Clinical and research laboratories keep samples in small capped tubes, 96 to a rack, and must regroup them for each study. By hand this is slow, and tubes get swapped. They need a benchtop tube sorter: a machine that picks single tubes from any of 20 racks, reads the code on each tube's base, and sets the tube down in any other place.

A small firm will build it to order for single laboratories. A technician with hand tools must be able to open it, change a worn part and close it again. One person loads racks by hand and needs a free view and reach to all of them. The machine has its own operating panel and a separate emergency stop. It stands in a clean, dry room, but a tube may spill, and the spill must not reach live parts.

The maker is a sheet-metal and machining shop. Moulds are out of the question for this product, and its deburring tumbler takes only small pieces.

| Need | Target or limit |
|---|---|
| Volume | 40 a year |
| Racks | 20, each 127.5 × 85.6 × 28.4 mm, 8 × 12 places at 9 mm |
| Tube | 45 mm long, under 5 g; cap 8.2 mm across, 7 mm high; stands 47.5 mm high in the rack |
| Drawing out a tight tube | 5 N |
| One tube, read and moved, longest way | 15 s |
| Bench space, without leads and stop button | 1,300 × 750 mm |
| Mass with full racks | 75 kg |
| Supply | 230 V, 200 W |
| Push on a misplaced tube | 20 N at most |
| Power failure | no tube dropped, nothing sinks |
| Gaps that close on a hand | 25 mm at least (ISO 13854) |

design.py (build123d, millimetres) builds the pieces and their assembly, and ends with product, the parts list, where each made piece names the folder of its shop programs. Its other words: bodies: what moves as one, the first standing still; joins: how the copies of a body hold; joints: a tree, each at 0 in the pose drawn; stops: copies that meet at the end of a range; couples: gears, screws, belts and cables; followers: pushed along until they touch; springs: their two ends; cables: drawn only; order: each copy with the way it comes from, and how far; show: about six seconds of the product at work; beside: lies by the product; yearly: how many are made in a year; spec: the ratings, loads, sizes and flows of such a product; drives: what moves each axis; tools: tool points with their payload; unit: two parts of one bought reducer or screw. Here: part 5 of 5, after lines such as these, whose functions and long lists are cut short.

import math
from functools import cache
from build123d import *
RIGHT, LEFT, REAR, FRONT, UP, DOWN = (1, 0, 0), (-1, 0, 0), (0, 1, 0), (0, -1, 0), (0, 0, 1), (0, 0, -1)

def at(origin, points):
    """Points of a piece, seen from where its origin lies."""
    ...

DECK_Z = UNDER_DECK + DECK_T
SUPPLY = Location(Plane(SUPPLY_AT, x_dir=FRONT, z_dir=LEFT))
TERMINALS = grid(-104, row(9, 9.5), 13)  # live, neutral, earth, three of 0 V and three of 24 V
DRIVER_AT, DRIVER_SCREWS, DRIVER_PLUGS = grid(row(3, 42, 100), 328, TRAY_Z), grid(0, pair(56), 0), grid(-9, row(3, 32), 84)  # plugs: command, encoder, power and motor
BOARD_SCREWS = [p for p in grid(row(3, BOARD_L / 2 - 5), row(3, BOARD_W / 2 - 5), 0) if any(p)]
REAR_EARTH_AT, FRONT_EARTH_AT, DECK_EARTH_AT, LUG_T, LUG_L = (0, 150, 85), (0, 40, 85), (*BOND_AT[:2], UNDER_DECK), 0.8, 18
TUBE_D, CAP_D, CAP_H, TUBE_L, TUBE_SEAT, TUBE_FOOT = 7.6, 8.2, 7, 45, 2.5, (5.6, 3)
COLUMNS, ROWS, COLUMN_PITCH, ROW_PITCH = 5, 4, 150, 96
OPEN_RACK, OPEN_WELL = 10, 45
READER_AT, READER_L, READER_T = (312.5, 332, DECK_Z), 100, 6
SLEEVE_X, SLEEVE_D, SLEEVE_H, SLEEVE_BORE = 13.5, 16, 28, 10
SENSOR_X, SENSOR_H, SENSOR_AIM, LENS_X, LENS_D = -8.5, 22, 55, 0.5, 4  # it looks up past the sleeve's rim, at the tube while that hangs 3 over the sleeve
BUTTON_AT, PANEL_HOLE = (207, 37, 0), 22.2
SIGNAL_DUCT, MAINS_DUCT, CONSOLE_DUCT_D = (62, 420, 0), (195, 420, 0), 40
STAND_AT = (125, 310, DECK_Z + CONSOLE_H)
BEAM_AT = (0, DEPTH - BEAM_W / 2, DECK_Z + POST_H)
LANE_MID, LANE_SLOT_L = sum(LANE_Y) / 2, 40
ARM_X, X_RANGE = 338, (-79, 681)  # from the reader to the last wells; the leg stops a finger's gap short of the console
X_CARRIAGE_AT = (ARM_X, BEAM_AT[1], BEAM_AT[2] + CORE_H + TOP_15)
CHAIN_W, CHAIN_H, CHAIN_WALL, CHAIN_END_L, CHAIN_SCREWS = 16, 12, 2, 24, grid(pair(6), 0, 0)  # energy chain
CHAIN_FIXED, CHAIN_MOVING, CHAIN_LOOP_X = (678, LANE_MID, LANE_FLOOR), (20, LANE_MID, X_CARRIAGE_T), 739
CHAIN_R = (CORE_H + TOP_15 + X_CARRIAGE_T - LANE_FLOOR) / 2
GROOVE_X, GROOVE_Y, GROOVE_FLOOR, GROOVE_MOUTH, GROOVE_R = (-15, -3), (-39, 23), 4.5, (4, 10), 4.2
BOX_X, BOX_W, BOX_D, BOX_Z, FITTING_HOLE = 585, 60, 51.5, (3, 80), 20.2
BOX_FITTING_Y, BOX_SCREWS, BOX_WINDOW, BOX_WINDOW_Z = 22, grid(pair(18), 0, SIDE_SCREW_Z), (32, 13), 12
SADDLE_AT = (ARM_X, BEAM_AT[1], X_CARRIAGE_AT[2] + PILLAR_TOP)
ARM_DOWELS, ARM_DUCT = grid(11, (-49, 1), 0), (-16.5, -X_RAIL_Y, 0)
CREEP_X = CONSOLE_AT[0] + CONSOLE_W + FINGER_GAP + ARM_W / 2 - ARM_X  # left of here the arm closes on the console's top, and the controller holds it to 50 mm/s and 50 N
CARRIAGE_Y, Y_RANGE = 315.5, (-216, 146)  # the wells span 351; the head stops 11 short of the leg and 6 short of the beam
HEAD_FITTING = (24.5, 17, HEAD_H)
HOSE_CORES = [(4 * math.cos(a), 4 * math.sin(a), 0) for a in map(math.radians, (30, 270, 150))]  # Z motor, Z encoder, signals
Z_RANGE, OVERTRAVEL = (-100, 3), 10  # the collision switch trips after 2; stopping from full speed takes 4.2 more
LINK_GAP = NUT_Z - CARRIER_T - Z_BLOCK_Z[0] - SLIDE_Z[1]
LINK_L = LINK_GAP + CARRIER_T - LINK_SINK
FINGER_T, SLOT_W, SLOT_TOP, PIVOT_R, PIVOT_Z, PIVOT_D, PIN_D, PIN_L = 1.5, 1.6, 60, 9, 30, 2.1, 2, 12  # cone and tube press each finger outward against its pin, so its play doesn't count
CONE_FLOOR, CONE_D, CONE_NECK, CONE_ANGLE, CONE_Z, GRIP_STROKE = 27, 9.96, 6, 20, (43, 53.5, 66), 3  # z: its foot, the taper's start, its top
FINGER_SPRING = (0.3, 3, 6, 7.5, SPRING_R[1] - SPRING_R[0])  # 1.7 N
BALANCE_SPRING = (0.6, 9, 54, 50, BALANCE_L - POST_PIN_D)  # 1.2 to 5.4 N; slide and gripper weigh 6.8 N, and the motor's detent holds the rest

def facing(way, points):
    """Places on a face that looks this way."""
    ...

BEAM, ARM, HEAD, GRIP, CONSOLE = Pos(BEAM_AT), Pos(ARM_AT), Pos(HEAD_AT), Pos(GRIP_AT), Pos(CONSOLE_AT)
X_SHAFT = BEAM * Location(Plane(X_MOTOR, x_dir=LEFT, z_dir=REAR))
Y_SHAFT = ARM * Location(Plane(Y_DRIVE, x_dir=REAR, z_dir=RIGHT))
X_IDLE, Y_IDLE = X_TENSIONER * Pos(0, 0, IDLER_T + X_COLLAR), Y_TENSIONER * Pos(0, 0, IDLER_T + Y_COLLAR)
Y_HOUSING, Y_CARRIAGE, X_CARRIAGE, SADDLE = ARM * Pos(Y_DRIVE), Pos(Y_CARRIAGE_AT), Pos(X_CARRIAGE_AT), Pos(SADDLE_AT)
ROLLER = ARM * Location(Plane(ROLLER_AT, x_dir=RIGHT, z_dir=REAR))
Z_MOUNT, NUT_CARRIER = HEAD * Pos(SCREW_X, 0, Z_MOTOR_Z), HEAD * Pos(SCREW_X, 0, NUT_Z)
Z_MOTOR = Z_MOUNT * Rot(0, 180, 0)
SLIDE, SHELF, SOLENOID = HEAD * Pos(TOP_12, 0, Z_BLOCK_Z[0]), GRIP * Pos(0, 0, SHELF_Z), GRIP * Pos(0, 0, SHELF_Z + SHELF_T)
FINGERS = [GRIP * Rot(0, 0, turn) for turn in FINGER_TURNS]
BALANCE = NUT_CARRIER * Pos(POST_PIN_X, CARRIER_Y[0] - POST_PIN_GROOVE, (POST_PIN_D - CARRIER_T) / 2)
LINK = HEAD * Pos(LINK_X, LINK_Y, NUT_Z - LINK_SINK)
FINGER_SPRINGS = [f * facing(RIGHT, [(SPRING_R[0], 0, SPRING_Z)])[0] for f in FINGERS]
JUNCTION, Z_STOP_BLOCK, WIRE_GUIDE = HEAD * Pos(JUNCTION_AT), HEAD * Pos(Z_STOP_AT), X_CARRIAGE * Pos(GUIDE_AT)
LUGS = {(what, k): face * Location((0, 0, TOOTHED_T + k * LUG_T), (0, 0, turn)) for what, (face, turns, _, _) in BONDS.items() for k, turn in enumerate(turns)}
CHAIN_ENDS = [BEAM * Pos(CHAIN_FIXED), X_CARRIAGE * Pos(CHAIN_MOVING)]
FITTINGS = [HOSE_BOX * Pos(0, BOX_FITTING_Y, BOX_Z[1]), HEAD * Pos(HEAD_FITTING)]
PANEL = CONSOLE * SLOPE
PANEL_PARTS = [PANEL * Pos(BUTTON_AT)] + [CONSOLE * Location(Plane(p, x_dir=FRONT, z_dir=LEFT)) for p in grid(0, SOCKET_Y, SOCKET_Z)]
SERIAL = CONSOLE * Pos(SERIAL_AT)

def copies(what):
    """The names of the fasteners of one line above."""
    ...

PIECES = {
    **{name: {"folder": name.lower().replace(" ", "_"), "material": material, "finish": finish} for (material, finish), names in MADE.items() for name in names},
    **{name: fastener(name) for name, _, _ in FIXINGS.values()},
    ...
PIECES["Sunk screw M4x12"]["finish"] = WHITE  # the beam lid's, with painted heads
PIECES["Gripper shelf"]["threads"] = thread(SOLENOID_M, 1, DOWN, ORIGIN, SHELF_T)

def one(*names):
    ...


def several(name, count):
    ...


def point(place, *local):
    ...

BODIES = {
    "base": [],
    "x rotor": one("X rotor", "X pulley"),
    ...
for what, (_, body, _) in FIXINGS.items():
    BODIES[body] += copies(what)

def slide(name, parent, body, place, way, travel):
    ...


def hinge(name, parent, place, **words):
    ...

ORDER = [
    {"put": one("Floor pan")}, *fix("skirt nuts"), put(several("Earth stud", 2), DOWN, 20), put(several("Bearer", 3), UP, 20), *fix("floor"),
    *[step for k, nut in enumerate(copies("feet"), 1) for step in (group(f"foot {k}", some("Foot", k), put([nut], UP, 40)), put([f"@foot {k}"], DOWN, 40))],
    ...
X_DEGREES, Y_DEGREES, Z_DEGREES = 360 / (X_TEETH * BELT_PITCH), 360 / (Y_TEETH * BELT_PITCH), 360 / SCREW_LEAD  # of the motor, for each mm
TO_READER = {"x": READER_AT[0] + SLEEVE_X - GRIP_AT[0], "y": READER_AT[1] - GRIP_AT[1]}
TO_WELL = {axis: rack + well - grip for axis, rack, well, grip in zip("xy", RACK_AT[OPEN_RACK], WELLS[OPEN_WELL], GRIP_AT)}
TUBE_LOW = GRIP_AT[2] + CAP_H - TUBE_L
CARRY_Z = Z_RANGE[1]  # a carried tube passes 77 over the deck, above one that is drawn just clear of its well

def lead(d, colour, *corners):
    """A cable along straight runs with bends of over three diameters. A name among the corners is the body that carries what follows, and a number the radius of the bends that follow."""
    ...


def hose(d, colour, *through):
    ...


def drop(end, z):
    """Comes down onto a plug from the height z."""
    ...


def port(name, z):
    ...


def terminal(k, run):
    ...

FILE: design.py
def plug(axis, k, z, aside=0):
    return drop(at(DRIVER_AT["xyz".index(axis)], at((0, aside, 0), DRIVER_PLUGS))[k], z)


def lug(what, k=0):
    return [point(LUGS[f"{what} earth", k], LUG_L + run, 0, 2.5) for run in (13, 0)]


def panel(x, y, deep):
    return [point(PANEL, x, y, -deep), point(PANEL, x, y, -deep - 30)]


def duct(x, y, top, low):
    """Down through the deck under the console."""
    return at(SIGNAL_DUCT, [(x, y, top), (x, y, low)])


def mains(k, y, z):
    """From the bearer's front cable way, up through the deck to a terminal of the supply."""
    rise, end = terminal(k, MAINS_DUCT[1] + y - point(SUPPLY * Pos(TERMINALS[k]))[1])
    return [(rise[0], 200 - y, z), (*rise[:2], z), rise, end]


def up_post(start, slot, low, x, y, top):
    """From a plug down through the deck, round the bearer's rear end and up the left post."""
    way = duct(*slot, start[0][2], low)
    return [*start[::-1], *way, (way[1][0], y, low), (x, y, low), (x, y, top)]


def chain(y, inside):
    """The way through the energy chain, so far to the rear of its middle and toward the inside of its bend."""
    (fixed, lane, low), (moving, _, high) = (point(end, 0, y, CHAIN_H / 2 + side * inside) for end, side in zip(CHAIN_ENDS, (1, -1)))
    bend = CHAIN_LOOP_X + CHAIN_R - inside
    return [(fixed, lane, low), CHAIN_R - inside, (bend, lane, low), (bend, lane, high), 0, "arm", (moving, lane, high)]


def y_cable(d, colour, start, slot, low, x, y, z, inside, *end):
    """Along the floor of the beam's lane and through the energy chain."""
    lane, way = BEAM_AT[1] + LANE_MID + y, chain(y, inside)
    return lead(d, colour, *up_post(start, slot, low, x, lane, z), (600, lane, z), (620, lane, z), (655, lane, way[0][2]), *way, *end)


def into_arm(x, y, inside):
    """Down into the carriage's groove, so far to the right of its middle, and up through the chimney and the saddle."""
    _, lane, high = chain(y, inside)[-1]
    start, groove, floor = point(CHAIN_ENDS[1], -CHAIN_END_L / 2 - 3, 0, 0)[0], ARM_X + sum(GROOVE_X) / 2 + x, X_CARRIAGE_AT[2] + GROOVE_FLOOR + 2.5
    bush, slot = ARM_X + ARM_DUCT[0] + x + 1, BEAM_AT[1] + ARM_DUCT[1]
    return [(start, lane, high), (groove, lane, floor), (groove, slot, floor), (groove, slot, floor + 13), (bush, slot, SADDLE_AT[2] - 2), (bush, slot, 402)]


def to_saddle(y):
    """Along the carriage, up through the wire guide, and over to the saddle's lug."""
    (_, lane, high), (x, slot, foot) = chain(y, 0)[-1], point(WIRE_GUIDE)
    return [(x + 25, lane, high), (x, slot - 18, foot + 4), (x, slot, foot + 4), (x, slot, foot + 44), (x - 18, slot - 5, foot + 44), *at((-3, 0, 0), lug("saddle")[:1]), lug("saddle")[1]]


HOSE = [("base", (520, 598, 468), (-1, -0.2, 0.12)), ("base", (300, 590, 478), (-1, 0, 0.04)), ("base", (185, 584, 495), (-1, -0.25, 0.2)), ("base", (135, 505, 522), (0.15, -1, 0.35)),
        ("head", (225, 385, 592), (0.45, -0.7, 0.6)), ("head", (258, 334, 662), (0.3, -0.25, 1)), ("head", (328, 329, 716), RIGHT)]


def head_cable(k, d, colour, start, slot, low, x, y, lane, out):
    """Up the left post, along the beam's lane, through the hose box and the hose."""
    z, (dx, dy, _) = BEAM_AT[2] + BOX_WINDOW_Z, HOSE_CORES[k]
    top = point(FITTINGS[0], dx, dy, 20)
    cable = lead(d, colour, *up_post(start, slot, low, x, y, z), (230, lane, z), (BOX_X + out, lane, z), (BOX_X + out, top[1], z), (BOX_X + out, top[1], 335), (*top[:2], 355), top)
    ends = [("head", point(FITTINGS[1], dx, dy, 20), DOWN), ("head", point(JUNCTION, HEAD_FITTING[0] + dx, dy, 2), DOWN)]
    cable["through"] += hose(d, colour, *HOSE, *ends)["through"]
    return cable


def from_junction(x, y):
    start = point(JUNCTION, x, -10, 0)
    return ["head", start, (start[0], y, start[2])]


def z_loop(x, z):
    """From the junction down the head's rear, round a bend of R42 and up its front."""
    (rear, front), r = (336, 252), 42
    return ["head", (415.5, rear - 2, z), (x, rear - 2, z), (x, rear, 540), r, (x, rear, 298), "z slide", (x, front, 298), 0]


# Supply rails:
#   230 V, 1 A      from the inlet, through its switch, fuse and filter, to the power supply; earth to its own stud in the floor pan, from a second one to supply, skirts and deck, from the deck to hood and arm, and from the hood to its hatch
#   24 V, 8.8 A     from the power supply to the motion board; from there, each behind its own fuse, to the panel computer (0.75 A), and to fan, switches and sensor, stop button and 5 V converter (0.2 A)
#   24 V, 5 A       behind two force-guided relays, one on each contact of the stop button, and a soft start: the three drivers (fused 3 A each) and the solenoid (2 A)
#   5 V, 0.5 A      from the board's converter to its controller and the drivers' inputs; the panel computer's USB feeds both readers
# X motor (2.8 A) and encoder: driver 1, within the console. X switch: board, through the left post.
# Y motor (2 A) and encoder: driver 2, by two flat cables in the energy chain. Y switch: board, by a high-flex round cable beside them, bent to 9 diameters.
# Z motor (1.7 A) and encoder: driver 3, by a screened cable each; Z switch, collision switch and solenoid (1.5 A): board, by a third. All three run through the hose to the head's junction.
# Each driver takes step, direction and enable from the board, and gives back alarm and the encoder's index.
CABLES = [
    lead(2.5, "brown", (30, 206, 100), (55, 206, 100), (75, 206, 75), *mains(0, -6, 75)),
    lead(2.5, "blue", (30, 194, 100), (55, 194, 100), (75, 194, 71), *mains(1, 6, 71)),
    lead(2.5, "yellowgreen", (30, 200, 70), (65, 198, 70), *lug("inlet")),
    lead(2.5, "yellowgreen", *lug("floor", 0)[::-1], *lug("deck")),
    lead(2.5, "yellowgreen", *lug("floor", 1)[::-1], (66, 189, 58), *mains(2, 11, 58)),
    lead(2.5, "yellowgreen", *lug("floor", 2)[::-1], *lug("rear")),
    lead(2.5, "yellowgreen", *lug("floor", 3)[::-1], *lug("front")),
    lead(2.5, "yellowgreen", *lug("top", 0)[::-1], (118, 482, 170), (90, 490, 256), *lug("hood", 0)),
    lead(2.5, "yellowgreen", *lug("hatch")[::-1], (18, 300, 250), (24, 300, 205), (30, 480, 205), *lug("hood", 1)),  # its slack lets the hatch lie on the bench
    y_cable(2.5, "green", [(88, 425, 175), *lug("top", 1)], (9, -10), 90, 173, 4.4, 299, 0, *to_saddle(4.4)),
    lead(3, "red", *terminal(7, 24)[::-1], (173, 385.5, 246), (173, 200, 246), *port("supply", 246)),
    lead(3, "black", *terminal(4, 24)[::-1], (167, 385.5, 217.5), *at((4, 0, 0), port("supply", 217.5))),
    *[lead(4, "black", *port(f"{axis} power", z)[::-1], *plug(axis, 2, z, -7)) for axis, z in zip("xyz", (272, 267, 262))],
    *[lead(4, "grey", *port(f"{axis} step", z)[::-1], *plug(axis, 0, z)) for axis, z in zip("xyz", (259, 263, 259))],
    *[lead(1.5, colour, *at((k, 0, k), [(176, 85, 168), (176, 94, 168), (176, 94, 205)]), *at((k, 0, 0), port("fan", 205 + k))) for colour, k in (("red", -1), ("black", 1))],
    lead(6, "black", (-152, 300, 16), (-110, 300, 16), (-55, 300, 50), (54, 300, 50), *duct(-8, -10, 294, 50)[::-1], *port("stop", 294)),
    lead(3, "black", *drop(point(Pos(READER_AT), SENSOR_X, 0, READER_T), 72)[::-1], (250, 372, 72), (62, 372, 72), *duct(0, -13, 286, 72)[::-1], *port("tube sensor", 286)),
    lead(4, "black", (326, 332, 80), (326, 332, 58), (265, 380, 58), (63, 380, 58), *duct(1, -5, 301, 58)[::-1], (148, 175, 301), (148, 140, 238), *panel(140, 70, 32)[::-1]),
    lead(6, "grey", *panel(110, 70, 32), *port("panel", 220)),
    lead(3, "grey", *panel(*BUTTON_AT[:2], 30), (180, 92, 228), *port("start", 228)),
    *[lead(4, "grey", point(place, 0, 0, -25), point(place, 0, 0, -42 - 5 * k), (50 + 5 * k, 125 + 10 * k, 235), *panel(40 + 15 * k, 80, 32)[::-1]) for k, place in enumerate(PANEL_PARTS[1:])],
    lead(4, "grey", point(SERIAL, 11.5, 0, 0), point(SERIAL, 32, 0, 0), (40, 100, 228), *panel(30, 50, 32)[::-1]),
    lead(5, "black", *drop(point(X_SHAFT, 0, -23.2, -51.5), 266)[::-1], *plug("x", 2, 266, 7)),
    lead(5, "grey", *drop(point(X_SHAFT, 0, -14, -64.5), 278)[::-1], *plug("x", 1, 278)),
    lead(3, "black", *up_post(port("x switch", 282), (-7, -2), 124, 160.8, 568.5, 325), (160.8, 586.5, 343), (172, 586.5, 343)),
    y_cable(1.5, "grey", plug("y", 2, 256, 7), (12, 5), 100, 178, -3, 298.2, -0.9, *into_arm(1, -3, -0.9), (318.5, 531, 424.5), (226, 531, 424.5), (226, 531, 433.8)),
    y_cable(1.5, "grey", plug("y", 1, 253), (13, 1), 102, 176, -3, 299.9, 0.9, *into_arm(3.5, -3, 0.9), (320.5, 535, 426), (213, 535, 426), (213, 535, 436)),
    y_cable(3, "black", port("y switch", 278), (11, -4), 96, 175, 1.5, 299, 0, *into_arm(-3, 1.5, 0), (321.5, 551, 423.5), (353, 551, 423.5), (353, 537.5, 423.5)),
    head_cable(0, 5.5, "black", plug("z", 2, 284, 7), (-7, 11), 118, 165, 566, 566, 8),
    head_cable(1, 5, "grey", plug("z", 1, 277), (0, 13), 112, 165, 571.5, 571.5, 1),
    head_cable(2, 4.5, "black", port("head", 289), (6, 9), 106, 169, 575, 576.7, -4.5),
    lead(3, "black", *port("solenoid", 215)[::-1], *at((0, 4, 0), port("head", 215))),  # that cable's two solenoid cores leave its jacket at the plug
    hose(17, "black", ("base", point(FITTINGS[0], 0, 0, 20), UP), *HOSE, ("head", point(FITTINGS[1], 0, 0, 20), DOWN)),
    lead(CHAIN_H, "black", point(CHAIN_ENDS[0], CHAIN_END_L / 2, 0, CHAIN_H / 2), *chain(0, 0)[1:-1], point(CHAIN_ENDS[1], CHAIN_END_L / 2, 0, CHAIN_H / 2)),
    lead(3, "black", *from_junction(31.5, 268), (413, 268, 543.5), (413, 293.8, 543.5)),
    lead(3, "grey", *from_junction(27, 300), (408.5, 272, 581), (408.5, 272, 556.5), (408.5, 296, 556.5)),
    lead(3, "black", *from_junction(22.5, 258), (404, 258, 496.2), (402, 303.5, 496.2), (399.5, 303.5, 486)),
    lead(3, "black", *z_loop(432, 575), (432, 252, 415.5), (400, 252, 415.5), (400, 264, 415.5)),
    *[lead(1.5, colour, *z_loop(428 + k, 571 + k), "gripper", (428 + k, 252, 391 + k), (428 + k, 272, 391 + k), (420, 272, 391 + k)) for colour, k in (("red", -1), ("black", 1))],
    lead(4, "black", point(Pos(STAND_AT), 0, 78, 168), (125, 450, 536), (110, 470, 382), (-12, 440, 382), (-18, 148, 260), (-18, 148, 198), point(PANEL_PARTS[2], 0, 0, -10)),
]

product = {
    "name": "Benchtop tube sorter for 20 racks",
    "yearly": 40,
    "pieces": PIECES,
    "bodies": BODIES,
    "joins": [
        *[[nut, "Floor pan-1", "press"] for nut in copies("skirt nuts") + several("Earth stud", 2)],
        *[[nut, "Electronics tray-1", "press"] for nut in copies("driver nuts") + several("Board standoff", len(BOARD_SCREWS))],
        *[[nut, "Rear skirt-1", "press"] for nut in copies("inlet nuts") + one("Earth stud-3")], ["Earth stud-4", "Front skirt-1", "press"], ["Earth stud-5", "Console hood-1", "press"],
        *[[nut, "Console left side-1", "press"] for nut in copies("hatch nuts")], ["Earth stud-6", "Service hatch-1", "press"],
        *[[pad, "Rack grid-1", "glue"] for pad in several("Rack pad", COLUMNS * ROWS)], ["Deck seal-1", "Deck-1", "glue"], ["Reader window-1", "Deck-1", "glue"],
        *[[pin, piece, "press"] for what, piece in (("grid", "Deck-1"), ("arm", "Saddle-1"), ("saddle", "X carriage-1"), ("tab", "Y carriage-1"), ("z rail", "Head plate-1")) for pin in copies(f"{what} dowels")],
        *[[pin, f"Post-{k // 2 + 1}", "press"] for end in ("foot", "head") for k, pin in enumerate(copies(f"post {end} dowels"))],
        *[[pin, "Gripper body-1", "press"] for pin in several("Finger pin", 4)],
        ["X idler axle-1", "Idler plate-1", "press"], ["Y idler axle-1", "Idler plate-2", "press"],
        ["Spring post-1", "Z motor mount-1", "glue"], ["Spring post-2", "Nut carrier-1", "glue"],
        *[[f"Idler outer ring-{k}", f"{axis} idler-1", "press"] for k, axis in enumerate("XXYY", 1)], *[[ring, "Arm core-1", "press"] for ring in several("Shaft outer ring", 2)],
        ["Idler clip-1", "X idler axle-1", "snap"], ["Idler clip-2", "Y idler axle-1", "snap"],
        ["Y coupling-1", "Y rotor-1", "clamp"], ["Y coupling-1", "Y drive shaft-1", "clamp"],
        ["Console left side-1", "Console hood-1", "weld"], ["Console right side-1", "Console hood-1", "weld"], ["Y motor lid-1", "Y motor cover-1", "weld"],  # TIG, ground flush
        ["Display-1", "Touchscreen-1", "glue"],  # bonded by its maker
        ["Reader stand-1", "Console hood-1", "rests"], *[[rack, "Deck-1", "rests"] for rack in several("Rack", COLUMNS * ROWS)],
        *[[tubes, f"Rack-{k + 1}", "rests"] for tubes, k in zip(several("Tubes 96", COLUMNS * ROWS - 1) + one("Tubes 95"), sorted(range(COLUMNS * ROWS), key=lambda k: k == OPEN_RACK))],
    ],
    "joints": [
        slide("x", "base", "arm", X_CARRIAGE, RIGHT, X_RANGE), slide("y", "arm", "head", Y_CARRIAGE, REAR, Y_RANGE), slide("z", "head", "z slide", NUT_CARRIER, UP, Z_RANGE),
        slide("overtravel", "z slide", "gripper", SLIDE, UP, (0, OVERTRAVEL)), slide("grip", "gripper", "cone", SOLENOID, DOWN, (0, GRIP_STROKE)),
        hinge("x rotor", "base", X_SHAFT), hinge("x idler", "base", X_IDLE), hinge("y rotor", "arm", Y_SHAFT), hinge("y idler", "arm", Y_IDLE),
        hinge("z rotor", "head", Z_MOTOR), hinge("roller", "arm", ROLLER),
        # The held tube ends the ranges of cone and fingers at 0; without it the cone rises to its stop, and they close 1.1 degrees further
        *[hinge(f"finger {k}", "gripper", f * facing(FRONT, [(PIVOT_R, 0, PIVOT_Z)])[0], range=[0, 2.4]) for k, f in enumerate(FINGERS, 1)],
    ],
    "stops": [{"joint": "overtravel", "at": 0, "between": ["Link screw-1", "Nut carrier-1"]}, {"joint": "overtravel", "at": OVERTRAVEL, "between": ["Gripper slide-1", "Nut carrier-1"]}],
    "couples": [
        {"follows": "x rotor", "drive": "x", "ratio": X_DEGREES, "between": ["X pulley-1", "X belt clamp-1"], "belt": "X belt-1"},
        {"follows": "x idler", "drive": "x rotor", "between": ["X idler-1", "X pulley-1"], "belt": "X belt-1"},
        {"follows": "y rotor", "drive": "y", "ratio": Y_DEGREES, "between": ["Y pulley-1", "Y belt clamp-1"], "belt": "Y belt-1"},
        {"follows": "y idler", "drive": "y rotor", "between": ["Y idler-1", "Y pulley-1"], "belt": "Y belt-1"},
        {"follows": "z rotor", "drive": "z", "ratio": Z_DEGREES, "between": ["Z lead screw-1", "Z nut-1"], "unit": True},
    ],
    "followers": [{"joint": f"finger {k}", "between": [f"Finger-{k}", "Opening cone-1"], "toward": 1} for k in (1, 2, 3, 4)],
    "springs": [
        {"copy": "Balance spring-1", "from": ["head", point(BALANCE, 0, 0, BALANCE_SPRING[4])], "to": ["z slide", point(BALANCE)]},
        {"copy": "Overtravel spring-1", "from": ["gripper", point(LINK, 0, 0, -LINK_L)], "to": ["z slide", point(LINK, 0, 0, LINK_GAP - LINK_L)]},
        {"copy": "Cone spring-1", "from": ["gripper", point(GRIP, 0, 0, CONE_FLOOR)], "to": ["cone", point(GRIP, 0, 0, CONE_Z[0])]},
        *[{"copy": f"Finger spring-{k}", "from": ["gripper", point(p)], "to": [f"finger {k}", point(p, 0, 0, FINGER_SPRING[4])]} for k, p in enumerate(FINGER_SPRINGS, 1)],
    ],
    # Rated is at most half of what each motor's holding torque gives, the peak what it gives at low speed. Speeding up at 2 m/s2 takes 27 N on X, 10 N on Y and 8 N on Z.
    # The solenoid is rated hot and peaks cold; it has only the cone spring's 13 N to overcome, whatever the friction at the fingers.
    "drives": [
        {"joint": "x", "by": ["X stator-1", "X rotor-1"], "rated": 52, "peak": 100, "speed": 450},
        {"joint": "y", "by": ["Y stator-1", "Y rotor-1"], "rated": 28, "peak": 55, "speed": 350},
        {"joint": "z", "by": ["Z stator-1", "Z lead screw-1"], "rated": 45, "peak": 90, "speed": 120},
        {"joint": "grip", "by": ["Solenoid-1", "Plunger-1"], "rated": 23, "peak": 30, "speed": 30},
    ],
    "tools": [{"on": "Gripper body-1", "at": point(GRIP), "payload_kg": 0.005}],
    "cables": CABLES,
    "beside": ["Stop box-1", "Stop button-1"],
    "order": ORDER,
    "show": [
        {"move": {**TO_READER, "x": CREEP_X, "z": CARRY_Z}, "seconds": 0.4}, {"move": TO_READER, "seconds": 0.9, "steady": True},
        {"move": {"z": DECK_Z + READER_T + SLEEVE_H - 12 - TUBE_LOW}, "seconds": 0.5}, {"move": {"z": CARRY_Z}, "seconds": 0.5},
        {"move": TO_WELL, "seconds": 1.1}, {"move": {"z": DECK_Z + TUBE_SEAT - TUBE_LOW}, "seconds": 0.7}, {"move": {"grip": GRIP_STROKE}, "seconds": 0.3},
        {"move": {"grip": 0}, "seconds": 0.3}, {"move": {"z": CARRY_Z}, "seconds": 0.7}, {"move": {"x": 670, "y": -200}, "seconds": 1}, {"move": {"x": 0, "y": 0, "z": 0}, "seconds": 1.5},
    ],
    "spec": {"grams": 60000, "volts": 230, "watts": 200},
}
